**Kick-off memo: wire nail machine**

Fastener plants that make pallet nails want a compact machine that turns coiled steel wire into finished nails: headed, pointed and dropped into a bin. We plan 120 machines a year.

**What it must do**
- Make at least 650 nails a minute from 2.8 mm wire of up to 900 N/mm² strength.
- Make any length from 35 to 52 mm. The setter changes length with ordinary spanners and no new parts.
- Form a flat head at least twice the wire's diameter.
- Run two shifts, 4,000 hours a year, with no bearing change planned in the first 12,000 hours. Oil is topped up once a day at most.

**Where it stands**
- At most 2.0 m long, 1.2 m wide and 1.4 m high with all covers shut, and 1,200 kg without oil.
- On a plain concrete floor, with no foundation and no floor bolts.
- The customer's pay-off stands apart and delivers curved wire. Nails must fall into the customer's bins, 450 mm high.
- Supply: 400 V three-phase, fused at 16 A.

**Safety**
- Nobody may reach a moving part while it runs, and covers stay shut until everything has stopped (EN ISO 14120).

**Cost and means**
- Works cost: €35,000 at most.
- We are a small machine builder. There is no money for press or moulding tools, and only two fitters work on each machine.

---

## What one nail asks for

At 650 nails a minute each nail has 92 ms. I choose one nail per crank turn and 763 turns a minute, so 79 ms.

- **Heading.** A 5.5 mm stub of 2.8 mm wire holds 34 mm³. Pressed to 1 mm thick it makes a head 6.6 mm across. With a factor of 1.5 for friction, that takes 1.5 × 900 × 34 = 46 kN. I design for 90 kN, to cover a long stub and the chequer on the punch.
- **Gripping.** The wire yields at 900 × 6.16 = 5.5 kN, and until then the dies must hold it. A grip of 15 kN on two faces at a friction of 0.2 holds 6 kN. That is under a tenth to spare on a guessed friction, and what the serrations add isn't shown: slip must be tested with 900 N/mm² wire before release.
- **Cutting.** Parting needs about 5 kN. Trimming the point comes on top, so I allow 15 kN.
- **Power.** A 5.5 kW motor gives 5,500 × 60 / 763 = 432 J a nail. Heading takes roughly 46 kN / 2 × 4.5 mm = 104 J. The motor draws 11.4 A.

## Choosing the layout

| Question | Chosen | Weighed | Why it loses |
|---|---|---|---|
| Principle | punch that moves to and fro, dies in one place | rolls with dies round their rims | the rims' pitch fixes the nail's length |
| Cutter drive | two side shafts, geared 1:1 to the crank | levers from the ram | the ram passes the same place at 138° and 222°, so the cutters would also close at 138°, in mid feed |
| Feed drive | crank pin in a T-slot | cam | each length needs its own cam |
| Wall behind the dies | 85 mm buttress | plain 32 mm wall | see below |
| Motor | mostly inside the pedestal | behind the machine | with its terminal box it pushes the cabinet back by 279 mm: 2,041 mm long |

## A stroke long enough to let the nail out

The ejector finishes at 252° after the blow. With a throw of 45 mm and a rod of 180 mm, the punch then stands 64 mm back. The nail's head has been fed 57.6 mm, so about 6 mm remain. An 80 mm stroke would leave the punch only 56 mm back, and it would hit the head. The stroke is therefore 90 mm.

The crank has a bearing on each side of its pin, each taking about 45 kN of the blow. The rod's shell bears 90,000 / (60 × 45.8) = 33 N/mm². Two counterweights balance the crank pin, the big end and part of the ram's mass.

## Keeping 90 kN inside the bed

The blow acts 48 mm above the deck, on a wall behind the dies. The buttress is 156 mm wide and 85 mm thick: 90,000 × 48 / (156 × 85² / 6) = 23 N/mm². A plain 32 mm wall, even counted over 408 mm, would see 62 N/mm², over 360,000 times a shift. The root has an 8 mm radius.

The bed is grey iron, stiffened by ribs below. The hollow pedestal has 18 mm walls, which keeps the mass down.

## Grip, cut and feed

**Grip.** A cam on the far shaft closes the moving die through a lever. The bolt acts 29 mm from the pivot and the roller about 123 mm, so with the die spring the roller carries (15 + 1.5) × 29 / 123 = 3.9 kN. I take a 47 mm track roller rated at 28 kN. The 35 mm size, rated at 15 kN, would last less than an eighth as long.

**Cutters.** Eccentrics of 12 mm throw drive two slides in dovetails with adjustable gibs. Each cutter travels 24 mm.

**Feed.** A disc on the near shaft drives a rocker with arms of 90 and 108 mm. A throw of 24 mm gives 24 × 2 × 108 / 90 = 57.6 mm: a 52 mm nail and its stub. A 35 mm nail needs 16.9 mm of throw. A sprung finger with a carbide tip wedges the wire on the forward stroke and slides back over it.

**Straightening.** One bank of rollers corrects one plane only. Two banks of 13 stand at right angles, on a plate tilted by 45° so that one block design serves both. How straight they leave curved wire is to be tested.

## Materials and processes at 120 a year

Patterns for sand casting are affordable; press tools aren't.

| Pieces | Material | Process and what it asks |
|---|---|---|
| Pedestal, bed, front beam, feed bracket | GJL-300 | sand-cast, then milled; 1.5° draft, 6 mm floor radii in most cored rooms |
| Flywheel, motor pulley | GJL-300 | sand-cast, turned, balanced |
| Bearing caps | GJL-300 | milled from bar, honed in line on the bed; plain through bores |
| Crankshaft, rod, ram, die block | 42CrMo4 | turned or milled, working faces ground |
| Gears, cams, eccentrics | 16MnCr5 | cut, case-hardened, ground; rounded keyways |
| Punch, cutters | D2 | hardened, then wire-cut or sunk |
| Die inserts, feed tip | tungsten carbide | sintered, finished by grinding, wire or sinking |
| Bushes, gibs, cutter rods | CuSn12, CuAl10 | turned or milled |
| Carriage, roller blocks | C45 | milled |
| Hood and guards | DC01, 1.2 to 2.7 mm | laser-cut, folded, welded |
| Nail chute | stainless 304 | laser-cut, folded, welded |

The cost aim decides the side shafts' bearings: plain bronze bushes in split seats, in place of rolling bearings with their housings. It also favours identical dies and roller blocks.

Bought: motor, three B-section belts, rolling bearings, isolators, central oiling with 24 metered outlets, guard locks and all electrical devices.

## Building it with two fitters

Crank, side shafts, dies, feed and straightener are built on the bench and lowered or screwed on. Whether two fitters can do it all is to be tried on the first machine.

1. Pedestal on its isolators, bed, front beam.
2. Motor and ram guide, then the crank with rod and ram; caps on their own seats.
3. Side shafts, timed by their keys; cutters, dies and ejector.
4. Feed, straightener, chute and oil pump.
5. Cabinet and cables, hood and rear cover, then the guard's back, flywheel, belts and guard; the cabinet's door last.

## Check against the memo

| Target | Verdict |
|---|---|
| 650 nails a minute | met: 1,450 × 180 / 342 = 763 |
| 35 to 52 mm, by spanner | met: the pin slides in its T-slot, and a 16 mm spanner reaches it with the hood open; for short nails a 4 mm hex key resets the ejector's finger |
| Head twice the wire | to be tested; 6.6 mm worked out, against 5.6 |
| 12,000 h without a bearing change | to be tested; the grip roller is estimated at 15,000 h; the other bearings' lives have to be worked out |
| Oil once a day | to be tested: the 24 outlets take 4 ml a shot, so the 2 litre tank lasts 16 hours at a shot every 2 minutes; the interval needed has to be found |
| 2.0 × 1.2 × 1.4 m | met: 1,762 × 1,016 × 1,256 mm |
| 1,200 kg | to be tested by weighing; estimated at 1,000 kg |
| No foundation or bolts | to be tested on four 500 kg isolators |
| 450 mm bins | met: the chute's mouth is 546 mm above the floor |
| 400 V, 16 A | **missed** at the start: 11.9 A when running, but running up the flywheel draws more, about 7 × 11.4 = 80 A when started direct. Before release, a frequency inverter must run it up within 16 A; its cost, its room in the cabinet and its match with brake and standstill relay have to be worked out |
| No reach to moving parts | **missed** at the feed, whose carriage and release lever move in the open, at the straightening rollers, and at the hood's 176 mm wide front notch; all three need a further guard. Before release, one hinged cover, locked until standstill like the hood, must enclose feed, rollers and notch and leave only a hole for the wire; its hinge, its clearance to the hood and its lock's place in the safety circuit have to be worked out. The nail chute stops a hand: open to its full 69 mm it would let an arm in, for which EN ISO 13857 asks 850 mm to the cutter slides, and there are about 390. A baffle under its lid leaves a slot of 18 mm, which asks 120 mm and has 340; it is to be tested for jams with 52 mm nails |
| Covers shut until rest | to be tested: locks and a standstill relay hold hood and drive guard, with braking estimated at 3 s; the side doors and fixed covers are only screwed, and need a tool; **missed** at their screws, which aren't captive as EN ISO 14120 asks, and must be made so before release |
| €35,000 | not costed: all parts and labour, with inverter and further cover, must be priced before release; plain bushes, repeated pieces and folded sheet serve it |

The model still lacks the frequency inverter, the hinged cover over feed, rollers and notch, and captive screws for the side doors and fixed covers.

**Trade-offs, and what they leave open**
- There is no clutch, so every stop brakes the whole flywheel.
- About 1.4 kN of shaking force is estimated to remain along the wire; if the machine creeps on its isolators, the counterweights must change.
- The grip bolt's crown is heavily loaded, at an estimated 1,700 N/mm². Its life against pitting has to be worked out; if it falls short, the crown's 90 mm radius must grow.
- The feed tip locks itself only above a friction of about 4.5 / 27.2 = 0.17. Once blunt it relies on its spring, and must be changed; how soon has to be found by test.

design.py (build123d, millimetres) builds the pieces and their assembly, and ends with product, the parts list, where each made piece names the folder of its shop programs. Its other words: bodies: what moves as one, the first standing still; joins: how the copies of a body hold; joints: a tree, each at 0 in the pose drawn; stops: copies that meet at the end of a range; loops: pins that close a linkage; couples: gears, screws, belts and cables; followers: pushed along until they touch; springs: their two ends; cables: drawn only; order: each copy with the way it comes from, and how far; show: about six seconds of the product at work; along: threaded on before the wire is fixed; yearly: how many are made in a year; spec: the ratings, loads, sizes and flows of such a product; drives: what moves each axis; tools: tool points with their payload; harnesses: wires and cables with their ends, holds and runs, cut to length. Part 1 of 9:

FILE: design.py
"""High-speed wire nail machine: one nail at each turn of the crank, 763 a minute.

The wire runs along +x. The flywheel side (-y) is called near, the other far.
Heights of the bed and of all that it carries count from the wire line, the others from the floor.
"""

import math
from collections import namedtuple

from build123d import *


# ---------------------------------------------------------------- stock and fits
VENT_SHEET, THIN, SHEET, BACK_SHEET, STRAP, LUG = 1.21, 1.52, 1.9, 2.66, 3.04, 4.76
PLAY = 0.05  # running fits
SLIP = 0.02  # keyed hubs and located pins
TIGHT, TURNED_TIGHT = 0.03, 0.07  # press fits of ground pieces and of turned bronze bushes, whose bores close by as much and are left that much over
END_PLAY = 0.2
HEAD_FILLET, HUB_FILLET = 0.8, 0.76  # under the heads of hardened pins, and round the hubs of hardened cams
DRAFT, CAST_R = 1.5, 6  # cast hollows: degrees, and the radius round their floors
PITCH = {3: 0.5, 4: 0.7, 5: 0.8, 6: 1, 8: 1.25, 10: 1.5, 12: 1.75, 16: 2}
CLEAR = {3: 3.4, 4: 4.5, 5: 5.5, 6: 6.6, 8: 9, 10: 11, 12: 13.5, 16: 17.5}
KEY = {28: (8, 7, 4, 3.3), 40: (12, 8, 5, 3.3), 55: (16, 10, 6, 4.3), 60: (18, 11, 7, 4.4)}  # DIN 6885: width, height, depth in shaft, in hub
KEY_EDGE, KEYWAY_R = 0.6, 0.76  # the key's chamfer clears the rounded roots of the keyways in hardened pieces
T_SLOT = 12, 19, 12, 20  # DIN 650, size 12: widths of throat and head room, and their depths

# ---------------------------------------------------------------- wire line and timing (crank degrees after the blow
WIRE_Z, WIRE_D = 938, 2.8
POSE = 108  # the middle of the feed stroke
FEED_END, CUT_AT, EJECT_AT = POSE + 90, 222, 252
GRIP_DWELL, GRIP_RAMP, EJECT_RAMP = 116, 50, 70  # the dies stand open; they open or close; the ejector falls or rises

# ---------------------------------------------------------------- pedestal
FEET = [(x, y) for x in (-395, 395) for y in (-270, 270)]
FOOT_PLATE, FOOT_D, FOOT_SPLIT, FOOT_H = 192, 176, 54, 88
FLANGE_X, FLANGE_Y, FLANGE_TOP, COVE_R = 424, 297, 126, 26
PAD_X, PAD_Y, PAD_TOP, SOLE_RELIEF, SPOT_FACE_D, SPOT_FACE_Z = 305, 200, 134, 4, 28, 133
PED_X, PED_Y, PED_TOP, PED_WALL, PED_RIM = 367, 242, 680, 18, 25
WINDOW_X, WINDOW_Z = (-107, 285), (195, 597)
FAR_WINDOW_X = (-107, 80)
BAR_HOLES, BAR_HOLE_D = [(-326, 622), (326, 622)], 44
HOSE_NOTCH_Y, HOSE_NOTCH_Z = (-154, -66), 657
PED_MOUTH = (280, 165)
BED_BOLTS, BED_DOWELS = [(x, y) for x in (-310, 310) for y in (-192, 192)], [(-345, -205), (345, 205)]

# ---------------------------------------------------------------- motor and belts
MOTOR_HINGE, MOTOR_TILT, HINGE_SHAFT_D = (200, 224), 15, 25
MOTOR_SWING, TENSION_EYE_D = (6, 24), 12.5  # the tilt with worn belts and for laying belts on; the eye lets the rod stay upright
HINGE_LUG_END, HINGE_LUG_H, HINGE_SLOT = -138, 56, 16.5
ARM_Y, ARM_T, ARM_H, ARM_L, ARM_THREAD, ARM_HOLE = (-266, -185), 15.88, 50, 310, 22, 36
MOTOR_PLATE_T, MOTOR_ON_BASE = 12.7, -168
MOTOR_Y, MOTOR_H, MOTOR_SHAFT_D = -375, 112, 28  # IEC 112M: the shaft's shoulder, height and diameter
MOTOR_HOLES = [(x, y) for x in (-95, 95) for y in (70, 210)]  # IEC 112M feet
MOTOR_FOOT, TERMINAL_BOX = 14, ((78, 166), (44, 150))
MOTOR_RPM, MOTOR_NM = 1450, 36.2
TENSION_EYE = (-350, 8)  # on the motor base
TENSION_SHELF, TENSION_SCREW_Z, ANGLE_T = 392, 426, 6.35
PULLEY_PD, FLYWHEEL_PD, FLYWHEEL_D = 180, 342, 530
FLYWHEEL_Y, FLYWHEEL_HUB, FLYWHEEL_BOLTS, FLYWHEEL_PLATE_T = -385, 110, [(0, -15), (0, 15)], 10  # shaft end DIN 748, 55 x 110
PULLEY_HUB, PULLEY_SCREW = 60, 9
FLYWHEEL_W, FLYWHEEL_WEB, FLYWHEEL_RECESS, FLYWHEEL_HOLE_D = 106, (25, 50), (54, 146), 60
PULLEY_FACES, PULLEY_WEB, PULLEY_HUB_R = (14, 78), (36, 52), 36
BELT_Y = (-402, -421, -440)
BELT_W, BELT_H, BELT_OVER, BELT_ANGLE = 17, 11, 4.2, 38  # section B

# ---------------------------------------------------------------- bed
BED_Y, BED_REAR_Y, BED_STEP_X = 332, 354, -100
BED_TOP, BED_FOOT, BEAM_X = 34, PED_TOP - WIRE_Z, -440
DECK, TROUGH, SHOULDER_X, DECK_DOWEL_DEPTH = -48, -80, -335, 16
BUTTRESS_X, BUTTRESS_Y, BUTTRESS_FOOT, BUTTRESS_GAP = -420, 78, -100, 4  # it backs the dies
GUSSET_TOE, ROOT_R, DECK_R = -281, 8, 12
DECK_END, DECK_Y, GEAR_FLOOR, PIT_FLOOR, BED_WALL = 60, 204, -90, -124, 22
GUTTER_D, GUTTER_X, GUTTER_Y, PIT_DRAIN = 24, 318, 222, (255, 0)
NOTCH_Y, BEAM_Y, BEAM_STEP_Y, BEAM_SOLE = 88, 334, 234, (-123, -89)
DISC_ROOM_Y, DISC_ROOM_FLOOR, LINK_FLOOR = (205, 317), -55, -30
BEAM_SCREWS, BEAM_DOWELS = [(y, -66) for y in (-172, -112, 112, 172)], [(-130, -66), (130, -66)]
BEAM_HOLE_D, BLIND_HOLE_D, BLIND_HOLE_AT = 34, 16, (-410, -32)
BEAM_WALL, BLIND_HOLE_DEPTH, BAFFLE_SIZE, BAFFLE_SCREWS = 14, 9, (72, 48), [(-28, 0), (28, 0)]
EYE_BOLTS = [(0, -120), (0, 120)]  # for lifting the bed
RISER, GUIDE_RISER, FAR_LINE_HOLE = (-70, 165), (-188, 190), (-225, -220)  # holes for oil lines
RISER_D, LINE_HOLE_D, MIDDLE_BAY = 36, 9, -104
DOOR_X, DOOR_Z, DOOR_H, DOOR_SCREW_X = (-321, -146), -19, 105, -311
BUTT_T, BUTT_KNUCKLE, BUTT_HOLES, CLINCH_D = 1.2, 5.2, [(10, -22), (10, 0), (10, 22)], 4.25
COVER_AT, COVER_SIZE, COVER_T = (-244, -160), (132, 172), 9.53
COVER_SCREWS = [(x, z) for x in (-54, 54) for z in (-62, 72)]
COVER_JACKS = [(-24, 46), (24, 46), (0, -62)]
FLAP_X, FLAP_Z, FLAP_Y = (-143, -60), (-184, -54), -324
FLAP_SCREWS = [(-125, -85), (-78, -85)]

# ---------------------------------------------------------------- crank and ram
CRANK_X, THROW, ROD_L = 175, 45, 180
JOURNAL_D, CRANK_PIN_D, GEAR_SEAT_D, FLYWHEEL_SEAT_D = 70, 60, 60, 55
CRANK_PIN_W, SHELL_OD, SHELL_DOWEL_Y, ROD_BOLT_Z, ROD_CAP_T = 50, 68, 10, 48, 28
CRANK_FILLET, WEB_R, WEB_Y, WEB_HALF, WEB_TIP = 2, 85, 60, 50, (90, 20)
WEIGHT_STEPS, WEIGHT_SEAT, WEIGHT_SCREWS = [(100, 26), (114, 38)], -80, [(43, -28), (43, 28)]  # radius, and the y at which it begins
CRANK_OIL_Y, CRANK_OIL_ANGLE, SWIVEL_L = 50, -45, 30  # where the crank's drillings meet, and where the oil leaves its pin
BIG_END_R, ROD_LUG, SHANK_W, FLUTE_DEPTH, SMALL_END_D = 46, 32, 30, 6, 58
ROD_DOWELS, ROD_DOWEL_DEPTH = [(16, -ROD_BOLT_Z), (16, ROD_BOLT_Z)], 9  # both on one side: the cap fits one way only
CIRCLIP_GROOVE, CIRCLIP_T = (67, 2.65), 2.5  # DIN 471
MAIN_WALL, MAIN_Y, MAIN_OD, BEARING_W = (66, 104), 70, 125, 31  # bearing 22214
OUTBOARD_WALL, OUTBOARD_OD, OUTBOARD_W, OUTBOARD_CORNER = (-372, -334), 120, 29, 2  # bearing 6311
ABUTMENT_D, ABUTMENT_T = 68, 6
CAP_W, CAP_L, CAP_BOLT, CAP_LUG, CAP_REGISTER = 38, 210, 86, 45, 12
SEAL_OD, SEAL_COVER_T = 90, 12
SEAL_SCREWS, MAIN_CAP_TOP = [(-52, 52), (52, 52)], 86
FLYWHEEL_KEY_Y, FLYWHEEL_KEY_L, CRANK_KEY_Y, GEAR_KEY_L = -438, 90, 196, 36
RAM_W, RAM_H, RAM_NOSE, WRIST_D, WRIST_BUSH_OD, SMALL_END_W = 72, 64, 165, 35, 42, 40
RAM_TAIL, RAM_EDGE, RAM_FORK, RAM_THREAD, WRIST_SCREW_Y = 30, 2, -41, 40, 28
GUIDE_X, GUIDE_Y, GIB_T, RAM_COVER_T = (-175, 10), 64, 8, 19
GUIDE_SCREWS = [(x, y) for x in (-158, -82, -6) for y in (-54, 54)]
GIB_SCREWS_X, RAM_OIL_X, GUIDE_DOWELS = (-120, -44), -110, [(-135, -52), (-30, 52)]
HOLDER_D, HOLDER_OUT, PUNCH_D, PUNCH_IN, PUNCH_L, PUNCH_SCREW = 30, 30, 14, 26, 50, 24

# ---------------------------------------------------------------- side shafts
SIDE_Y, SIDE_D, SIDE_X = 265, 40, (-363, 127)
SIDE_WALLS, SIDE_WALL_T, SIDE_CAP_H, SIDE_CAP_BOLT = (-330, -211, 57), 30, 40, 36
SIDE_CAP_DOWELS, CAP_DOWEL_DEPTH = [(-8, -43), (-8, 43)], 9  # both on one side: the cap fits one way only
BUSH_OD, BUSH_L, BUSH_DOWEL = 50, 44, (9, 21.5)
MODULE, TEETH, FACE_W, BACKLASH, GEAR_BACK, GEAR_SCREW = 4, 30, 22, 0.3, 90, 79
CRANK_GEAR_HUB, SIDE_GEAR_HUB, SHEAVE_W, ECCENTRIC_SCREW = 88, 68, 24, -18
CAM_KEY_X, CAM_KEY_L, GEAR_KEY_X, CROSS_PIN_X = -265, 70, 106, -355
LEVER_X, LEVER_W, CAM_W, CAM_HUB, CAM_SCREW = -292, 29.8, 19.6, 22, 16
CAM_ROLLER_D, CAM_ROLLER_W, ROLLER_PIN_D = 35, 19, 15  # track roller NUTR 15
GRIP_ROLLER_D, GRIP_ROLLER_W, GRIP_ROLLER_BORE, GRIP_ROLLER_RACE = 47, 25, 20, 27  # track roller NUTR 20
ROLLER_PIN_SHORT, ROLLER_PIN_THREAD, ROLLER_PIN_WASHER = 0.8, 14, (23, 8.4, 4)  # DIN 6340

# ---------------------------------------------------------------- dies, cutters, ejector
DIE_X, DIE_L, DIE_DEPTH, DIE_BACK, DIE_FRONT = -270, 45, 40, 17, 12
DIE_FACE, OVERTRAVEL = 0.2, 0.25  # a die's face stands back from its groove's axis; what lever and block spring and the wire gives in the grip
INSERT_H, INSERT_T, BRAZE_GAP = 14, 8, 0.05
GROOVE_R, GROOVE_RELIEF, GROOVE_LIP, REAR_LAND = WIRE_D / 2 + SLIP, 0.15, 1.95, (-38, -31)
SERRATIONS, SERRATION_PITCH, SERRATION_LAND, CHEQUER_PITCH = 6, 1.5, 0.3, 1.6
DIE_BLOCK_Y, DIE_CAP_TOP, DIE_TAIL_TOP, DIE_PACKING = 70, 32, -18, 8
DIE_EARS_Y, DIE_EARS_TOP, DIE_FORK_Y, DIE_FRONT_SCREWS = (116, 164), -8, 110, [(-8, -62), (-8, 62)]
DIE_SCREWS, DIE_TAIL_SCREW, DIE_DOWELS = [(-50, y) for y in (-56, -20, 20, 56)], (-50, 100), [(-20, -56), (-20, 56)]
GRIP_PIVOT, GRIP_BASE, GRIP_LIFT, GRIP_BEARING = (140, -29), 37.5, 7.5, 120
GRIP_HUB_D, GRIP_BUSH_OD, GRIP_PIN_D, GRIP_PIN_L, GRIP_PIN_SCREW = 40, 30, 25, 60, -51
GRIP_BOSS_Y, GRIP_BOSS_Z, GRIP_THROAT_R, GRIP_THREAD = (174, 208), (-38, 50), 9, 21
GRIP_ARM_ANGLE, GRIP_ARM_H, GRIP_FORK_W, GRIP_FORK_L, GRIP_FORK_FLOOR, GRIP_FORK_R = 50, 28, 37.2, 38, 25, 2.3
GRIP_BOLT_D, GRIP_BOLT_PITCH, GRIP_BOLT_L, GRIP_BOLT_HEX, GRIP_CROWN_R = 16, 1.5, 52, (12, 13), 90  # the hexagon: across its flats, and long
PUSH_PIN_D, PUSH_PIN_L, PUSH_COLLAR, PUSH_COLLAR_D, PUSH_FLATS = 14, GRIP_PIVOT[0] - DIE_L, (70, 76), 26, 24
WIRE_TUBE_X, WIRE_TUBE_D, WIRE_TUBE_STEP = -420, 12, 64
STUB, CUTTER_L, CUTTER_W, CUTTER_H, CUTTER_GAP = 5.5, 60, 16, 20, 0.5
CUTTER_BEVEL = [(0, 4), (8, CUTTER_H / 2)]
CUTTER_SET, CUTTER_SIDE_SCREWS, CUTTER_SIDE_THREAD = 1.5, (-10, 10), 36  # the stub, and so the head, is set by as much each way
POINT_ANGLE, WHISKER_ANGLE, EDGE_LAND = 23, 50, 0.1
CUTTER_THROW, CUTTER_ROD_L, CUTTER_ROD_W, SHEAVE_D = 12, 105, 20, 76
SLIDE_W, SLIDE_FOOT, SLIDE_SOLE, SLIDE_POST, SLIDE_TOP, SLIDE_WAIST, CUTTER_PIN_SCREW = 48, -23, -35, 86, 18, -15, 17
SLIDE_Y, SLIDE_EDGE, SLIDE_OIL_GROOVES, OIL_GROOVE = (16, 165), 1.5, (72, 135), (4, 1.5)
SHIM_X, SHIM_Y, SHIM_T, SHIM_PROUD, SHIM_R = (2.5, 18), (19, 55), 3, 0.5, 4.5
CUTTER_GUIDE_Y, CUTTER_GUIDE_L, CUTTER_GUIDE_SCREWS = 115, 140, [(56, y) for y in (-55, 0, 55)]
CUTTER_GUIDE_W, CUTTER_GUIDE_OIL, CUTTER_GUIDE_DOWELS = 73, (27, -41.5), [(56, -41), (56, 41)]
CUTTER_GIB_BACK, CUTTER_GIB_ROOM, CUTTER_GIB_SCREWS = 63.5, 0.5, [(-48, -29), (48, -29)]
WIPER_T, WIPER_W, WIPER_LIP, WIPER_SCREWS = 3, 52, 1, [(7, -41.5), (42, -41.5)]
CLAMP_Y, CLAMP_Z, CLAMP_SCREWS, CLAMP_SET_SCREWS = 41, (11, 22), [(27, 0), (41, 0)], [(10, -9), (10, 9)]
EJECT_BASE, EJECT_LIFT, EJECT_PIVOT_Y, EJECT_SPRING_Y, EJECT_SEAT = 36, 11, -180, -130, 42
POST_FOOT, POST_SCREWS = -33, [(-317, -150), (-317, -112)]
FINGER_Y, FINGER_T, FINGER_SHIFT, FINGER_SCREWS = 2, 6, 10, [(-8, 68), (8, 68)]

# ---------------------------------------------------------------- feed
ROCKER_AT, ROCKER_IN, ROCKER_OUT = (-490, -135), 90, 108
FEED_ROLLER_D, FEED_ROLLER_W, FEED_ROLLER_STUD = 26, 12, 23  # cam follower KR 26
ROCKER_Z, ROCKER_PIN_D, ROCKER_BUSH_OD, ROCKER_PIN_END = (-25, 15), 25, 32, -50
ROCKER_HUB, ROCKER_ARM = 54, (3, 14)
FEED_THROW, DISC_T, BALL_W, BALL_SPACER, LINK_END = 24, 41.8, 16, 4, 30
BALL_BORE, BALL_R, LINK_HEX, LINK_THREAD, CRANK_SCREW_SHANK = 12, 11.11, 17.462, 28, 18  # ISO 12240-4, series K
BRACKET_R, BRACKET_Z, BRACKET_FLANGE, BRACKET_LUG = 58, (-120, 32), 14, (-232, -84)
BRACKET_DOWELS, TOWER_FLOOR = [(-150, -70), (92, -84)], -52
NOSE_X, NOSE_Y, WAY_Z = -612, 70, -43
BRACKET_LONG, BRACKET_SHORT = [(-133, -96), (-105, -40)], [(-214, -102), (92, -65), (92, -102)]
FEED_GIB_TOP, FEED_GIB_Y, FEED_GIB_SCREWS, FEED_GIB_OIL = -17, 55, (-580, -512, -458), -548
GIB_LUG_X, GIB_LUG_Y, GIB_LUG_TOP, GIB_BOLT, NEAR_GIB_BACK = (-592, -554), (-75, -63), -20, (-566, -31), -62.5
DOVETAIL_Y, DOVETAIL_H = 40, 18
CARRIAGE_X, CARRIAGE_FRONT, TABLE_Z, CHEEK_Y, CHEEK_TOP = -520, -45, -10, 5, 40
PAWL_AT, PAWL_STOP, PAWL_SPRING_X, PAWL_SPRING_Z = (-35, 28), (-16.9, 31.5), (-18, 8), 15.5
PAWL_PIN_D, PAWL_PIN_SEAT, PAWL_OIL_Y = 10, 15, 4.3  # shoulder screw ISO 7379; floor of the finger's oil groove
TIP_X, TIP_TOP, TIP_EDGE, TIP_SCREW_Z, TIP_LUG = (-37, -28), 10.5, 1.5, 6.5, (-44, 3.5)
TIP_LEAD, TIP_TEETH, TIP_TOOTH_H = 4.5, 9, 0.3
LEVER_LEAN, LEVER_SEAT, RELEASE, STEM_L, GRIP_L = 10, 23, 20, 39, 71
GRIP_STUD, SPIGOT_DEPTH = 20, 7
CHEEK_STEP, JAW_TOP, SPRING_POST_X = 24, 2, 13.5
ANVIL_TOP, ANVIL_SCREWS = 0.8, [(-6, -5.5), (34, -5.5)]
NOZZLE_SCREW, NOZZLE_T, CARRIAGE_OIL = (14, -4), 12.7, (-25.5, 17)

# ---------------------------------------------------------------- straightener
PLATE_X, PLATE_W, PLATE_T, PLATE_TILT, PLATE_DROP = (-1225, -634), 133, 15.88, 45, 28
PLATE_FLANGE_SCREWS, PLATE_FLANGE_WASHER = [(-50, -78), (50, -78)], (35, 13, 5)  # DIN 6340
HORN_DROP = PLATE_DROP + 11
BANK_X, BANK_L, BANK_EAR, BANK_FACE, BANK_SIDE = (-1057, -787), 226, 20, -8, -50
ROLLER_D, ROLLER_W, ROLLER_PITCH, ROLLER_OFF = 31, 10, 37.5, 15
ROLLER_SEAT = 21.99  # bearing 608
FIXED_ROLLERS = [((k - 3) * ROLLER_PITCH, ROLLER_OFF) for k in range(7)]
SET_ROLLERS = [((k - 2.5) * ROLLER_PITCH, -ROLLER_OFF) for k in range(6)]
SET_SCREW_Z, ROLLER_SLIDE_L, T_SLOT_Z, T_SLOT_END, BANK_EAR_DROP = -20, 18, (BANK_FACE - T_SLOT[3], BANK_FACE - T_SLOT[2]), -25, 9
BANK_SCREWS, BANK_SEAT = [(x, s) for x in (-123, 123) for s in (-45, -22)], -15.5
ENTRY_X, ENTRY_SCREWS, ENTRY_FOOT = -1214, (-32, 32), -16

# ---------------------------------------------------------------- hood, guard, tray, chute
HOOD_X, HOOD_Z, HOOD_NOTCH_TOP, HOOD_OPEN = (-443, 89), (37, 202), 119, 97
PIANO_T, PIANO_KNUCKLE, PIANO_HOLES = 1.2, 5.6, [(11.4, 60 * k - 270) for k in range(10)]
HINGE_RAIL, HINGE_RAIL_T, HINGE_RAIL_R, HINGE_RAIL_Y = 31.75, 4.76, 5, 310  # square tube
HINGE_POST_X, HINGE_POST_Y, HINGE_POST_FOOT, HINGE_POST_SCREWS = (-25, 56), 152, 34, [(-12, 174), (42, 174)]
HANDLE_SPAN, HOOD_HANDLE, GUARD_HANDLE = 180, (-261, 126), (-465, 896)
LOUVRE, LOUVRES, LOUVRE_PITCH, VENT_X = (30, 10, 5), 8, 24, -152
REAR_X, REAR_RIDGE_Y, REAR_EAVE, REAR_SKIRT, REAR_PORTAL = 95, 60, 120, 10, 120
REAR_SCREWS, REAR_SCREW_Z = [(305, -1), (345, -1), (120, 1), (345, 1)], 21
PLUG_AT, OILER_AT = (212, 0), (255, -15)
STRUT_Y, STRUT_FOOT, STRUT_HEAD, STRUT_POST_SCREWS = -130, (-185, 52), (-10, 180), [(-160, -142), (-130, -142)]
GUARD_Y, GUARD_HALF, GUARD_CHAMFER, GUARD_Z = (-570, -377), 302, 152, (288, 1256)
GUARD_X = (CRANK_X - GUARD_HALF, CRANK_X + GUARD_HALF)
GUARD = [(GUARD_X[0], 388), (-12, GUARD_Z[0]), (190, GUARD_Z[0]), (GUARD_X[1], 642), (GUARD_X[1], GUARD_Z[1] - GUARD_CHAMFER),
         (GUARD_X[1] - GUARD_CHAMFER, GUARD_Z[1]), (GUARD_X[0] + GUARD_CHAMFER, GUARD_Z[1]), (GUARD_X[0], GUARD_Z[1] - GUARD_CHAMFER)]
GUARD_HINGE_D, GUARD_HINGES_Z = 16, (720, 1020)
STAYS, STAY_STEP = [(-39, 634), (240, 634)], 42
GUARD_SPACERS = [(-30, 900), (325, 900)]
LOCK_OFF, LOCK_SIZE, LOCK_SCREWS = 24, 40, (40, 150)
LOCK_TILT, LOCK_REACH = 25.5, 88  # the face of the hood's lock points at the hinge, so that the tongue enters it straight
LOCK_BRACKET_T, LOCK_BRACKET_FOOT, LOCK_BRACKET_SCREWS = 18, 14, (-64, -28)
TRAY_X, TRAY_Y, TRAY_Z, DRAIN_AT = (-635, -390), (-193, 130), (-185, -157), (-615, -170)
NEAR_STRAP, FAR_STRAP = (-490, -104), (-540, 50)
CHUTE_MOUTH, CHUTE_W, CHUTE_H, CHUTE_SLOPE, CHUTE_END = (-551, -392), 150, 71, 39, -178
CHUTE_LUG_Z, CHUTE_SCREW_Y, CHUTE_SCREWS_Z = -220, 91, (-15, 15)
CHUTE_BAFFLE_AT, CHUTE_GAP = 60, 18  # up the lid; the slot that is left for the nails

# ---------------------------------------------------------------- oiling and electrics
METER_Z, METER_OFF, METER_PITCH, METERS = 535, 14, 17.5, {5: -291, 3: -190}
METER_DEPTH, METER_BARREL, VALVE_TOP = 22, (-38, 22), 53
LINE_D, MAIN_LINE_D, OIL_STUD, ELBOW_MOUTH, UNION_MOUTH = 4, 6, 6, (16, 0, 11), (0, 0, 16)
DECK_METER_AT, DECK_OUTLETS = (24, 22), 4  # on the hinge posts
DIE_OIL_Y, CUTTER_ROD_OIL, EJECTOR_OIL_Y, GRIP_OIL_Y = 34, (60, 21), -212, 197
WRIST_OIL_AT, WRIST_OIL_GROOVE, WRIST_OIL_ANGLE, WRIST_FLAT = (-82, -27), (-121, -35), 51, 16.5
GEAR_OILER = 38, 97  # above and beside its screw in the seal cover
HOSE_X, HOSE_CLIPS_Z = 300, (-25, -225)  # of the line to the crank's oiler
FEED_LINE_HOLES = [(-238, 560), (-247, 574)]
PUMP_AT, PUMP_HOLES = (-220, 173), [(-98.5, 142), (98.5, 142)]
TANK_RIM, TANK_H, TANK_RIM_X, PUMP_LID_TOP, PUMP_OUTLET = 127, 132, 96, 140, (94, 151, 90)
TANK_SCREWS = [(x, z) for x in (-91, 91) for z in (30, 97)]
BOTTLE_AT, BOTTLE_OFF, BOTTLE_SCREWS, DRAIN_HOLE_Z = (200, 400), 62, [(-30, 20), (30, 20)], 540
CLIP_T, CLIP_EAR = 1.4, 8
STATION_AT, STATION_SIZE, STATION_SEAM, BUTTONS_Z = (-293, -198), (74, 115, 68), 34, (19, -19)
LID_SCREWS, LID_SCREW_SEAT, LID_THREAD = [(y, z) for y in (-29, 29) for z in (-49, 49)], 62, 10
STATION_WALL, STATION_SCREWS, STATION_ENTRY = 3, [(-20, -36), (20, 36)], 14
CONTACT_BLOCK, BEZEL_DEPTH = (36, 10, 20), 30
E_STOP_AT, E_STOP_SCREWS = (-40, -110), [(-20, -27), (20, 27)]
CABINET_AT, CABINET_SIZE = (40, 490), (400, 360, 140)
CABINET_SCREWS = [(u, v) for u in (-149, 149) for v in (-150, 131)]
CABINET_DOOR_D, CABINET_LIP, DOOR_GAP, CABINET_HINGES, CAM_LOCK_U = 20, 10, 2, (-110, 110), 162
GLANDS, MOTOR_GLAND_U, GLANDS_V = {"station": -85, "guard": -47, "hood": -12, "stop": 14, "float": 39, "pump": 97}, 68, -138  # each under its terminals
GLAND_PORT = (-105, 117), (GLANDS_V - 20, GLANDS_V + 20)
EARTH_STUDS, DOOR_STUD = [(-50, 85), (-100, 45)], (-150, -50)  # in the cabinet's side, and in its door
EARTH_GLAND_AT, EARTH_SCREW_Z, EARTH_SPOT = (126, 34), 195, (16, 1)  # the pedestal's earth screw sits in a bare spot face
STUD_FLANGE, RING_T, RING_MOUTH, EARTH_WASHER = 2, 0.8, (21, 0, 3.1), (11, 6.4, 0.7)  # DIN 6798 A, pressed flat
RAILS_V, RAIL_L, RAIL_SCREWS_U, RAIL_H, PLATE_STANDOFF = (71, -68), 308, (-140, 140), 7.5, 8
DUCTS_V, DUCT_L, DUCT_W, DUCT_H, DUCT_SCREWS_U, SIDE_DUCT_SCREWS = (153, -10), 310, 25, 80, (-130, 130), (-50, 50)
DUCT_PITCH, DUCT_SLOT_W, DUCT_SLOT_FLOOR = 12.5, 6, 12
BUNCH_PITCH, LANE_RAMP, LONG_LEG, TERMINAL_LANE = 4, 22, 57, -2  # on a long leg a wire ramps to its lane's level
MAINS_U, MAINS_LEVEL = 162, 35  # the sleeve from inlet to main switch
POWER_LANES = [(lane, level) for level in range(22, 5, -BUNCH_PITCH) for lane in (1.8, 5.4, 9)]  # off a duct's middle, and above its floor: mains lie low, 24 V high
CONTROL_LANES = [(lane, level) for level in range(57, 76, 3) for lane in (-3, 0, 3)]
WALL_UNITS_V, WALL_UNIT_Z, WALL_UNIT_SCREWS, WALL_HOLE_D, WALL_UNIT_ROOM = (110, -90, 10), 60, (-24, 24), 25, (14, 40)  # main switch, inlet, mode switch
WALL_CLAMP_PITCH, SWITCH_CLAMPS, INLET_CLAMPS, MODE_CLAMPS = 10, {6: "1 3 5 7", -6: "2 4 6 8"}, {0: "L1 L2 L3 N PE"}, {0: "1 2 3 4"}  # row by row
WALL_SEAL_R, WALL_SEAL_CORD, WALL_SEAL_GROOVE = 32.25, 2.5, (3.4, 2)
CLAMP_D, CLAMP_DEPTH, LOCK_CAM_T = 4.4, 8, 4
Device = namedtuple("Device", "width height depth nose shoulder top bottom")  # top, bottom: the marks of its clamps, row by row
BREAKER = Device(45, 89, 78, 45, 48, ["1 3 5"], ["2 4 6"])
CONTACTOR = Device(45, 85, 97, 51, 68, ["1 3 5", "A1 13 21 31"], ["2 4 6", "A2 14 22 32"])
BRAKE = Device(45, 73, 115, 45, 70, ["L1 L2", "21 X1"], ["T1 T2", "22 X2"])
CONTROL_BREAKER = Device(17.8, 85, 68, 45, 44, ["1"], ["2"])
SUPPLY = Device(40, 90, 100, 66, 88, ["-2 - +"], ["PE N L"])
FUSE = Device(6, 94, 98, 66, 88, ["1"], ["2"])
SAFETY_RELAY = Device(22.5, 100, 115, 66, 95, ["A1 A2 13", "S33 23 24"], ["S11 S21 14", "S12 S22 S34"])
STANDSTILL_RELAY = Device(22.5, 100, 115, 66, 95, ["A1 A2 13"], ["L1 L2 L3", "14"])
TERMINAL = Device(6.2, 47.7, 42, 26, 31.5, ["panel"], ["field"])
BRIDGED = Device(12.4, *TERMINAL[1:5], ["panel panel2"], ["field field2"])
END_STOP = Device(8, 46, 30, 26, 22, [], [])
TERMINALS = ["PE1", *map(str, range(1, 12)), "0V", *map(str, range(12, 23)), "partition", *"U V W PE2 L N PE3 PE4".split()]
ROWS = [{"F2": FUSE, "G1": SUPPLY, "K2": SAFETY_RELAY, "K3": STANDSTILL_RELAY, "Q2": BREAKER, "K4": CONTACTOR, "K1": CONTACTOR, "Q3": BRAKE, "F1": CONTROL_BREAKER},
        {**dict.fromkeys(TERMINALS, TERMINAL), "0V": BRIDGED, "N": BRIDGED, "partition": END_STOP}]

# ---------------------------------------------------------------- cables, their entries and what holds them
CABLE_D, MOTOR_CABLE_D, EARTH_WIRE_D = 6.5, 9.6, 4.2
MOTOR_ENTRY, PUMP_ENTRIES, E_STOP_ENTRY, LOCK_ENTRY = (138, TERMINAL_BOX[1][1], 0), [(-88, 180, 84), (-88, 218, 84)], (0, -34, 16), (167, 0, LOCK_SIZE / 2)
ENTRY_DEPTH, SOCKET_L, PLUG_L, ANGLED_PLUG_MOUTH = 11, 14, 40, (31, 0, 13)
GLAND_GRIP, PAST_DOME, PAST_ENTRY = 10, {12: 22, 20: 33}, 24  # where a gland grips, and how much further the sheath goes
TAIL, EARTH_TAIL = 65, 80  # the cores from there to their terminals
MOTOR_BOX_FLOOR, MOTOR_LID_T, MOTOR_LID_SCREWS = 102, 3, [(y, z) for y in (50, 144) for z in (-44, 44)]
MOTOR_STUDS_Y, MOTOR_STUDS_Z, MOTOR_EARTH_Z, MOTOR_RING_SEAT, MOTOR_TERMINAL_H = (64, 82), (-20, 0, 20), 39, 122, 5
PUMP_FACE, PUMP_ROOM, PUMP_ROOM_FLOOR, PUMP_COVER_T, PUMP_COVER_SCREWS = 112, ((-77, 3), (156, 234)), 70, 2, [(-37, 150), (-37, 240)]
PUMP_STRIP_X, PUMP_CLAMPS = -30, {"1": 224, "2": 212, "L": 192, "N": 180, "PE": 168}  # float switch, and motor
TIE_MOUNT_H, TIE_MOUNT_SEAT, TIE_THREAD = 7, 2, 12
NOTCH_TIE, FLANGE_TIES = (-358, -141), [(-180, -178, 0), (-35, -200, 0), (52, -180, 45), (100, -200, 0)]  # under the top flange: x, y, and how the mount is turned
WALL_TIES = {  # inside the pedestal: along the wall, height, and how the mount is turned
    "near": [(220, 625, 0), (315, 540, 90)],
    "far": [(105, 575, 0), (250, 575, 0), (105, 390, 0), (245, 420, 0)],
    "rear": [(-125, 480, 0), (-7, 435, 90), (155, 520, 0), (54, 435, 90), (160, 430, 0)],
}
DECK_GLAND_AT, DECK_GLAND_RELIEF, RAIL_CLIP_Y, POST_CLIP_Z = (28, -138), 20, -205, 90  # the hood lock's cable
GUARD_GLAND_AT, WALL_GLAND_AT = (-80, 520), (130, 615)  # the guard lock's cable
E_STOP_CLIP_Z = -245

# ---------------------------------------------------------------- worked out from the above
X, Y, Z = Vector(1, 0, 0), Vector(0, 1, 0), Vector(0, 0, 1)
ADD, CUT, KEEP = Mode.ADD, Mode.SUBTRACT, Mode.INTERSECT
SIDES = (-1, 1)  # near, far


def polar(r, degrees, about=(0, 0)):
    return about[0] + r * math.cos(math.radians(degrees)), about[1] + r * math.sin(math.radians(degrees))


def tan(degrees):
    return math.tan(math.radians(degrees))


def included_angle(a, b, opposite):
    """Between the sides a and b of a triangle."""
    return math.degrees(math.acos((a**2 + b**2 - opposite**2) / (2 * a * b)))


def both(half, middle=0):
    return middle - half, middle + half


def oblong(us, vs, r=0):
    return [(us[0], vs[0], r), (us[1], vs[0], r), (us[1], vs[1], r), (us[0], vs[1], r)]


def symmetric(half):
    """The corners of an outline from those of its right half."""
    return [*half, *((-c[0], *c[1:]) for c in half[::-1])]


def wire(x, y=0, z=0):
    """A point whose height counts from the wire line."""
    return Vector(x, y, z + WIRE_Z)


def on(point, way=Z, toward=None):
    """The place of a piece whose z axis points along way, and its x axis along toward."""
    return Plane(origin=point, z_dir=way, x_dir=toward if toward is not None else (Y if abs(way.X) > 0.9 else X)).location


def facing(point, way):
    """The place of a piece on a wall: its z axis points along way, and its y axis up."""
    return on(point, way, Z.cross(way))


MOTOR_BASE = Pos(MOTOR_HINGE[0], 0, MOTOR_HINGE[1]) * Rot(0, MOTOR_TILT, 0)
MOTOR_SEAT = Pos(MOTOR_ON_BASE, MOTOR_Y, ARM_H / 2 + MOTOR_PLATE_T + MOTOR_H)
MOTOR = MOTOR_BASE * MOTOR_SEAT
TENSION_AT = (MOTOR_BASE * Pos(TENSION_EYE[0], ARM_Y[0], TENSION_EYE[1])).position
FLYWHEEL_FACE = FLYWHEEL_Y - FLYWHEEL_HUB
PULLEY_RIM, FLYWHEEL_RIM = PULLEY_PD / 2 + BELT_OVER, FLYWHEEL_PD / 2 + BELT_OVER
BELT_RUN = wire(CRANK_X, MOTOR_Y) - MOTOR.position
CRANK_PIN = polar(THROW, 180 - POSE, (CRANK_X, 0))
WRIST_X = CRANK_PIN[0] - math.sqrt(ROD_L**2 - CRANK_PIN[1] ** 2)
DECK_DOWEL_FOOT = DECK - DECK_DOWEL_DEPTH + 0.5
SLIDE_X = CUTTER_GAP + SLIDE_W / 2  # from the dies' face
CUTTER_BACK = CUTTER_GAP + CUTTER_SET + CUTTER_W
SLIDE_PIN = SIDE_Y - CUTTER_THROW - CUTTER_ROD_L - SLIP  # from the cutting edge
SHEAVE_AT = polar(CUTTER_THROW, 180 + CUT_AT - POSE, (SIDE_Y, 0))
CUTTER_OPEN = SHEAVE_AT[0] - math.sqrt(CUTTER_ROD_L**2 - SHEAVE_AT[1] ** 2) - SLIDE_PIN
GRIP_REACH = GRIP_BASE + GRIP_ROLLER_D / 2  # from the cam's axis to the roller's, with the dies open
GRIP_ROLLER = polar(GRIP_REACH + GRIP_LIFT, GRIP_BEARING, (SIDE_Y, 0))  # with the dies shut
GRIP_ARMS = math.dist(GRIP_PIVOT, GRIP_ROLLER), math.dist(GRIP_PIVOT, (SIDE_Y, 0))
GRIP_SWING = included_angle(*GRIP_ARMS, GRIP_REACH + GRIP_LIFT) - included_angle(*GRIP_ARMS, GRIP_REACH)
GRIP_OPEN = Pos(0, *GRIP_PIVOT) * Rot(-GRIP_SWING, 0, 0) * Pos(0, *GRIP_PIVOT).inverse()
GRIP_TIP_Y = DIE_L + PUSH_PIN_L - OVERTRAVEL
DIE_GAP = (GRIP_OPEN * Pos(0, GRIP_TIP_Y + GRIP_CROWN_R, 0)).position.Y - GRIP_CROWN_R - PUSH_PIN_L - DIE_L
PUSH_COLLAR_Y = DIE_GAP + DIE_L + PUSH_COLLAR[0]
EJECT_Z = EJECT_BASE + CAM_ROLLER_D / 2
LINK_X = ROCKER_AT[0] + ROCKER_IN
DISC_X = LINK_X + BALL_W / 2 + BALL_SPACER  # the feed disc's face
LINK_FROM, LINK_TO = wire(LINK_X, -SIDE_Y, FEED_THROW), wire(LINK_X, ROCKER_AT[1])
LINK_L = round((LINK_TO - LINK_FROM).length) - 2 * LINK_END
STRUT_L = math.dist(STRUT_FOOT, STRUT_HEAD)
ROOF_Z = HOOD_Z[1] - SHEET
HOOD_PIN_Z = ROOF_Z - PIANO_KNUCKLE / 2
HOOD_LOCK_Y = SHEET + LOCK_OFF - BED_Y
HOOD_LOCK = Pos(HOOD_HANDLE[0] + HANDLE_SPAN / 2, HOOD_LOCK_Y, HOOD_HANDLE[1]) * Rot(0, -LOCK_TILT, 0) * Pos(0, 0, -LOCK_REACH)
HINGE_RAIL_X = both(HINGE_RAIL / 2, HOOD_X[1] + PIANO_KNUCKLE / 2 - PIANO_T - HINGE_RAIL / 2)
HINGE_RAIL_Z = both(HINGE_RAIL / 2, ROOF_Z - PIANO_KNUCKLE - 0.5 - HINGE_RAIL / 2)
PIPE_CLIP_Z, PIPE_CLIP_SCREW = HINGE_RAIL_Z[0] + 8, MAIN_LINE_D / 2 + CLIP_EAR
TILT = Rot(PLATE_TILT, 0, 0)
BACK_Y = GUARD_Y[1] + BACK_SHEET
WIRE_TUBE_SEAT = (-PED_X - WIRE_TUBE_X, 84)
CLIP_SCREW, HOSE_CLIP_SCREW = CABLE_D / 2 + CLIP_EAR, LINE_D / 2 + CLIP_EAR
EARTH_SCREW = CABINET_AT[0] + EARTH_GLAND_AT[0], EARTH_SCREW_Z
SIDE_DUCT_U, SIDE_DUCT_V, SIDE_DUCT_L = (DUCT_L + DUCT_W) / 2, sum(DUCTS_V) / 2, DUCTS_V[0] - DUCTS_V[1] + DUCT_W
CAM_GRIP = -CABINET_DOOR_D - DOOR_GAP - STRAP


# ================================================================ features
# Each works on the piece that is being built. Places across an axis are (y, z) for X, (x, z) for Y and (x, y) for Z.
def across(axis, at):
    return Plane.YZ.offset(at) if axis == X else Plane.XZ.offset(-at) if axis == Y else Plane.XY.offset(at)


def outline(corners, plane=Plane.XY):
    """A polygon; a third number rounds its corner."""
    with BuildSketch(plane) as sketch:
        Polygon(*[c[:2] for c in corners], align=None)
        for u, v, r in (c for c in corners if len(c) > 2 and c[2]):
            fillet(sketch.vertices().sort_by_distance((u, v, 0))[0], r)
    return sketch.sketch


def prism(axis, corners, span, mode=ADD):
    extrude(outline(corners, across(axis, min(span))), abs(span[1] - span[0]), dir=axis, mode=mode)


def slab(axis, us, vs, span, mode=ADD, r=0):
    prism(axis, oblong(us, vs, r), span, mode)


def pocket(side, corners, floor):
    """Milled from one side down to a floor."""
    sign = sum(side)
    prism(side * sign, corners, (floor, floor + 300 * sign), CUT)


def room(corners, floor, mouth, sized_at, axis=Z):
    """The sand of a cast hollow, with draft toward its mouth. Its corners hold at the level sized_at."""
    with BuildPart() as sand:
        prism(axis, corners, (floor, mouth))
        ends = sand.faces().filter_by(Axis((0, 0, 0), axis))
        draft([f for f in sand.faces() if f not in ends], Plane(axis * sized_at, z_dir=axis * (floor - mouth)), DRAFT)
        fillet(sand.faces().sort_by(Axis((0, 0, 0), axis * (mouth - floor)))[0].edges(), CAST_R)
    return sand.part


def rounds(axis, d, span, places=((0, 0),), mode=ADD):
    with BuildSketch(across(axis, min(span))) as sketch:
        with Locations(*places):
            Circle(d / 2)
    extrude(sketch.sketch, abs(span[1] - span[0]), dir=axis, mode=mode)


def bores(axis, d, span, places=((0, 0),)):
    rounds(axis, d, span, places, CUT)


def tapped(axis, d, span, places=((0, 0),)):
    """Blind threads from span[0] to span[1]; the core hole goes three pitches further."""
    bores(axis, d, span, places)
    bores(axis, round(d - PITCH[d], 1), (span[1], span[1] + math.copysign(3 * PITCH[d], span[1] - span[0])), places)


def slot(axis, a, b, width, span, mode=ADD):
    """A round-ended bar or groove from centre a to centre b."""
    with BuildSketch(across(axis, min(span))) as sketch:
        SlotCenterPoint(((a[0] + b[0]) / 2, (a[1] + b[1]) / 2), b, width)
    extrude(sketch.sketch, abs(span[1] - span[0]), dir=axis, mode=mode)


def hexagon(axis, flats, span, places=((0, 0),), mode=ADD):
    with BuildSketch(across(axis, min(span))) as sketch:
        with Locations(*places):
            RegularPolygon(flats / 2, 6, major_radius=False)
    extrude(sketch.sketch, abs(span[1] - span[0]), dir=axis, mode=mode)


def turned(profile, mode=ADD, axis=Z):
    """A profile of (radius, length) turned about an axis through the origin."""
    plane = Plane.YX if axis == X else Plane.XY if axis == Y else Plane.XZ
    revolve(outline(profile, plane), Axis((0, 0, 0), axis), mode=mode)


def round_off(sketch, r, near):
    """Rounds the corners of a sketch that lie nearest to the given places."""
    fillet([sketch.vertices().sort_by_distance((*place, 0))[0] for place in near], r)


def keyway(d, r=0):
    """The section of a hub's keyway; it points along the first axis across."""
    return oblong((0, d / 2 + KEY[d][3]), both(KEY[d][0] / 2), r)


def keyed_bore(axis, d, span, r=0):
    bores(axis, d, span)
    prism(axis, keyway(d, r), span, CUT)


def sleeve(od, bore, length, edge=0.0):
    """A ring or pin that stands on z = 0."""
    with BuildPart() as ring:
        rounds(Z, od, (0, length))
        if edge:
            chamfer(ring.edges().filter_by(GeomType.CIRCLE), edge)
        if bore:
            bores(Z, bore, (0, length))
    return ring.part


def inset(corners, amounts):
    """The polygon whose edge k lies amounts[k] to the left of the given one."""
    points = [Vector(*c) for c in corners]
    lefts = [Z.cross(b - a).normalized() for a, b in zip(points, points[1:] + points[:1])]
    moved = []
    for k, p in enumerate(points):
        m, n, a, b = lefts[k - 1], lefts[k], amounts[k - 1], amounts[k]
        moved.append(p + Vector(a * n.Y - b * m.Y, b * m.X - a * n.X) / m.cross(n).Z)
    return moved

def pan(plane, corners, depths, t):
    """A sheet with walls folded up at radius t. corners: its outside, anticlockwise; depths: of each edge's wall, 0 for none."""
    floor = inset(corners, [2 * t * bool(d) for d in depths])
    ends = inset(corners, [(t + 0.2) * bool(d) for d in depths])
    with BuildPart() as sheet:
        prism(Z, [(p.X, p.Y) for p in floor], (0, t))
        for k, depth in enumerate(depths):
            if depth:
                a, b, after = floor[k], floor[(k + 1) % len(floor)], ends[(k + 1) % len(ends)]
                along = (b - a).normalized()
                section = Plane(origin=a, x_dir=Z.cross(along), z_dir=along)
                with BuildSketch(section):
                    with Locations((0, 2 * t)):
                        Circle(2 * t)
                        Circle(t, mode=CUT)
                    Rectangle(2 * t, 2 * t, align=(Align.MAX, Align.MIN), mode=KEEP)
                extrude(amount=(b - a).length)
                wall = outline([(-2 * t, 2 * t), (-t, 2 * t), (-t, depth), (-2 * t, depth)], section.offset((ends[k] - a).dot(along)))
                extrude(wall, (after - ends[k]).length, dir=along)
    return sheet.part.moved(plane.location)


def bent(line, t, r=None):
    """The section of a strip of thickness t that lies to the left of a line, bent at inside radius r."""
    r = r or t
    points = [Vector(*p) for p in line]
    lefts = [Z.cross(b - a).normalized() for a, b in zip(points, points[1:])]
    near, far = [], []
    for p, m, n in zip(points, lefts[:1] + lefts, lefts + lefts[-1:]):
        q, turn = p + (m + n) * (t / (1 + m.dot(n))), m.cross(n).Z
        radii = (0, 0) if abs(turn) < 1e-6 else (r + t, r) if turn > 0 else (r, r + t)
        near.append((p.X, p.Y, radii[0]))
        far.append((q.X, q.Y, radii[1]))
    return near + far[::-1]


def mirrored(part):
    with BuildPart() as other:
        add(mirror(part, Plane.XZ, mode=Mode.PRIVATE))
    return other.part


# ================================================================ standard parts
SOCKET_HEAD = {3: (5.5, 2.5), 4: (7, 3), 5: (8.5, 4), 6: (10, 5), 8: (13, 6), 10: (16, 8), 12: (18, 10), 16: (24, 14)}  # ISO 4762: head, key
BUTTON_HEAD = {3: (5.7, 2), 4: (7.6, 2.5), 5: (9.5, 3), 6: (10.5, 4), 8: (14, 5)}  # ISO 7380: head, key
HEX = {5: (8, 3.5, 4.7), 6: (10, 4, 5.2), 8: (13, 5.3, 6.8), 10: (16, 6.4, 8.4), 12: (18, 7.5, 10.8), 16: (24, 10, 14.8), 30: (46, 18.7, 25.6)}  # flats, head, nut
WASHER = {6: (6.4, 12, 1.6), 8: (8.4, 16, 1.6), 10: (10.5, 20, 2), 12: (13, 24, 2.5), 16: (17, 30, 3)}  # ISO 7089


def shank(d, length):
    return [(0, -length), (d / 2 - 0.5, -length), (d / 2, 0.5 - length), (d / 2, 0)]


def stud(d, length):
    """A turned thread, with its relief under the shoulder."""
    pitch = PITCH[d]
    root = d / 2 - 0.7 * pitch
    return [(0, -length), (root, -length), (d / 2, 0.7 * pitch - length), (d / 2, -2 * pitch), (root, -2 * pitch), (root, 0)]


def make_cap_screw(d, length):
    head, key = SOCKET_HEAD[d]
    with BuildPart() as screw:
        turned([*shank(d, length), (head / 2, 0), (head / 2, 0.9 * d), (head / 2 - 0.1 * d, d), (0, d)])
        hexagon(Z, key, (0.45 * d, d), mode=CUT)
    return screw.part


def make_button_screw(d, length):
    head, key = BUTTON_HEAD[d]
    with BuildPart() as screw:
        turned([*shank(d, length), (head / 2, 0), (head / 2, 0.1 * d), (0.4 * head, 0.35 * d), (0.23 * head, 0.55 * d), (0, 0.55 * d)])
        hexagon(Z, key, (0.2 * d, d), mode=CUT)
    return screw.part


def make_set_screw(d, length):
    with BuildPart() as screw:
        turned([*shank(d, length), (0, 0)])
        hexagon(Z, d / 2, (-d / 2, 0), mode=CUT)
    return screw.part


def hex_head(flats, height):
    hexagon(Z, flats, (0, height))
    edge = 0.05 * flats
    turned([(0, 0), (flats / 2 - 0.1, 0), (0.58 * flats, edge), (0.58 * flats, height - edge), (flats / 2 - 0.1, height), (0, height)], KEEP)


def make_hex_bolt(d, length):
    with BuildPart() as bolt:
        hex_head(*HEX[d][:2])
        turned([*shank(d, length), (0, 0)])
    return bolt.part


def make_nut(d, thin=False):
    with BuildPart() as nut:
        hex_head(HEX[d][0], d / 2 if thin else HEX[d][2])
        bores(Z, d, (0, d))
    return nut.part


def make_washer(d):
    bore, od, t = WASHER[d]
    return sleeve(od, bore, t)


def make_shoulder_screw(d, length, thread, thread_l):
    """ISO 7379; the shoulder's end lies on z = 0."""
    head = SOCKET_HEAD[d][0]
    with BuildPart() as screw:
        turned([*shank(thread, thread_l), (d / 2 - SLIP, 0), (d / 2 - SLIP, length), (head / 2, length), (head / 2, length + 0.7 * d), (0, length + 0.7 * d)])
        hexagon(Z, d / 2, (length + 0.3 * d, length + d), mode=CUT)
    return screw.part


def make_dowel(d, length):
    return sleeve(d, 0, length, d / 12)


def make_spring_pin(d, length):
    with BuildPart() as pin:
        add(sleeve(d, 0.6 * d, length, 0.4))
        slab(Z, (0, d), both(0.3), (0, length), CUT)
    return pin.part


def make_circlip():
    inner, lug, back, gap = CIRCLIP_GROOVE[0] / 2, 8.1, 6.6, 7.7
    with BuildPart() as ring:
        with BuildSketch() as flat:
            with Locations((0, 0.2 * back)):
                Circle(inner + 0.8 * back)
            Rectangle(gap + 12, inner + lug + 1, align=(Align.CENTER, Align.MAX))
            Circle(inner + lug, mode=KEEP)
            Circle(inner, mode=CUT)
            Rectangle(gap, 2 * inner, align=(Align.CENTER, Align.MAX), mode=CUT)
            fillet(flat.vertices(), 0.15 * back)
        extrude(amount=CIRCLIP_T)
        bores(Z, 3, (0, CIRCLIP_T), [(x, -38) for x in both(gap / 2 + 3)])
    return ring.part


def make_key(shaft_d, length):
    """DIN 6885 A, as it lies in a shaft along z, toward +x."""
    width, height, depth, _ = KEY[shaft_d]
    with BuildPart() as key:
        slot(X, (0, (width - length) / 2), (0, (length - width) / 2), width, (shaft_d / 2 - depth, shaft_d / 2 - depth + height))
        chamfer(key.faces().filter_by(Axis.X).edges(), KEY_EDGE)
    return key.part


def make_spring(outer, wire_d, length):
    return sleeve(outer, outer - 2 * wire_d, length)


def make_main_bearing_outer():
    with BuildPart() as ring:
        add(sleeve(MAIN_OD, 0, BEARING_W, 1.5))
        with Locations((0, 0, BEARING_W / 2)):
            Sphere(57.1, mode=CUT)
    return ring.part


def make_main_bearing_inner():
    """Inner ring, cage and two rows of 18 rollers."""
    with BuildPart() as ring:
        for row in (0.27, 0.73):
            rounds(Z, 13.2, both(0.18 * BEARING_W, row * BEARING_W), [polar(48.7, 20 * k) for k in range(18)])
        rounds(Z, 101, both(2, BEARING_W / 2))
        rounds(Z, 87, (0, BEARING_W))
        bores(Z, JOURNAL_D, (0, BEARING_W))
    return ring.part


def make_outboard_bearing_inner():
    r = FLYWHEEL_SEAT_D / 2
    with BuildPart() as ring:
        turned([(r, 0, OUTBOARD_CORNER), (37.9, 0), (37.9, OUTBOARD_W), (r, OUTBOARD_W, OUTBOARD_CORNER)])
    return ring.part


def make_shaft_seal():
    r, rim = JOURNAL_D / 2, SEAL_OD / 2
    with BuildPart() as seal:
        turned([(r + 2.2, 0), (rim, 0), (rim, 10), (rim - 2.8, 10), (rim - 2.8, 2.8), (r + 3, 2.8), (r + 3.6, 9.5), (r + 2.3, 9.5), (r, 7.2), (r + 2, 2.8)])
    return seal.part


def make_rod_end_eye():
    """M12; the bore runs along z, the stud along +x."""
    with BuildPart() as eye:
        rounds(Z, 32, both(6))
        chamfer(eye.edges().filter_by(GeomType.CIRCLE), 1.2)
        rounds(X, 11, (12, 21))
        rounds(X, 12, (21, 54))
        Sphere(BALL_R + TIGHT, mode=CUT)
    return eye.part


def make_rod_end_ball():
    with BuildPart() as ball:
        Sphere(BALL_R)
        rounds(Z, 3 * BALL_R, both(BALL_W / 2), mode=KEEP)
        bores(Z, BALL_BORE, both(BALL_W))
    return ball.part


def make_feed_roller_stud():
    with BuildPart() as pin:
        rounds(Z, 17, (-FEED_ROLLER_W - 0.6, 0))
        rounds(Z, 10, (0, FEED_ROLLER_STUD))
        hexagon(Z, 5, (FEED_ROLLER_STUD - 4, FEED_ROLLER_STUD), mode=CUT)
    return pin.part


def make_hinge_leaf(side, length, width, t, knuckle, count, screw, holes):
    """A leaf of a hinge that lies open on z = 0, its pin along y. The leaf on side -1 holds the pin."""
    axis, step = [(0, knuckle / 2)], length / count
    with BuildPart() as leaf:
        slab(Z, (side * (knuckle / 2 + 0.2), side * width / 2), both(length / 2), (0, t))
        for k in range(side > 0, count, 2):
            span = both(step / 2 - 0.05, (k + 0.5) * step - length / 2)
            slab(Z, (side * 0.5, side * knuckle), span, (0, t))
            rounds(Y, knuckle - 0.1, span, axis)
        if side < 0:
            rounds(Y, knuckle - 2 * t, both(length / 2 - 0.05), axis)
        else:
            bores(Y, knuckle - 2 * t + PLAY, both(length / 2), axis)
        if holes:
            bores(Z, CLEAR[screw], (0, t), [(side * x, y) for x, y in holes])
    return leaf.part


def make_butt_leaf(side):
    return make_hinge_leaf(side, 60, 34, BUTT_T, BUTT_KNUCKLE, 5, 3, BUTT_HOLES if side < 0 else [])


def make_piano_leaf(side):
    return make_hinge_leaf(side, 600, 40, PIANO_T, PIANO_KNUCKLE, 21, 4, PIANO_HOLES)


def make_bullet_hinge(upper):
    r = GUARD_HINGE_D / 2
    with BuildPart() as half:
        if upper:
            turned([(4.6, 0), (r, 0), (r, 50, 5.5), (0, 50), (0, 38), (4.6, 38)])
        else:
            turned([(0, -50), (r, -50, 5.5), (r, 0), (4.5, 0), (4.5, 35), (3.5, 36), (0, 36)])
    return half.part


def make_handle():
    """A bow handle whose feet stand on z = 0, along x."""
    feet = [(s * HANDLE_SPAN / 2, 0) for s in SIDES]
    with BuildPart() as handle:
        with BuildLine(Plane.XZ) as bow:
            FilletPolyline(feet[0], (feet[0][0], 45), (feet[1][0], 45), feet[1], radius=20)
        with BuildSketch():
            with Locations(feet[0]):
                Ellipse(9.5, 13)
        sweep(path=bow.wire())
        bores(Z, 8, (0, 16), feet)
    return handle.part
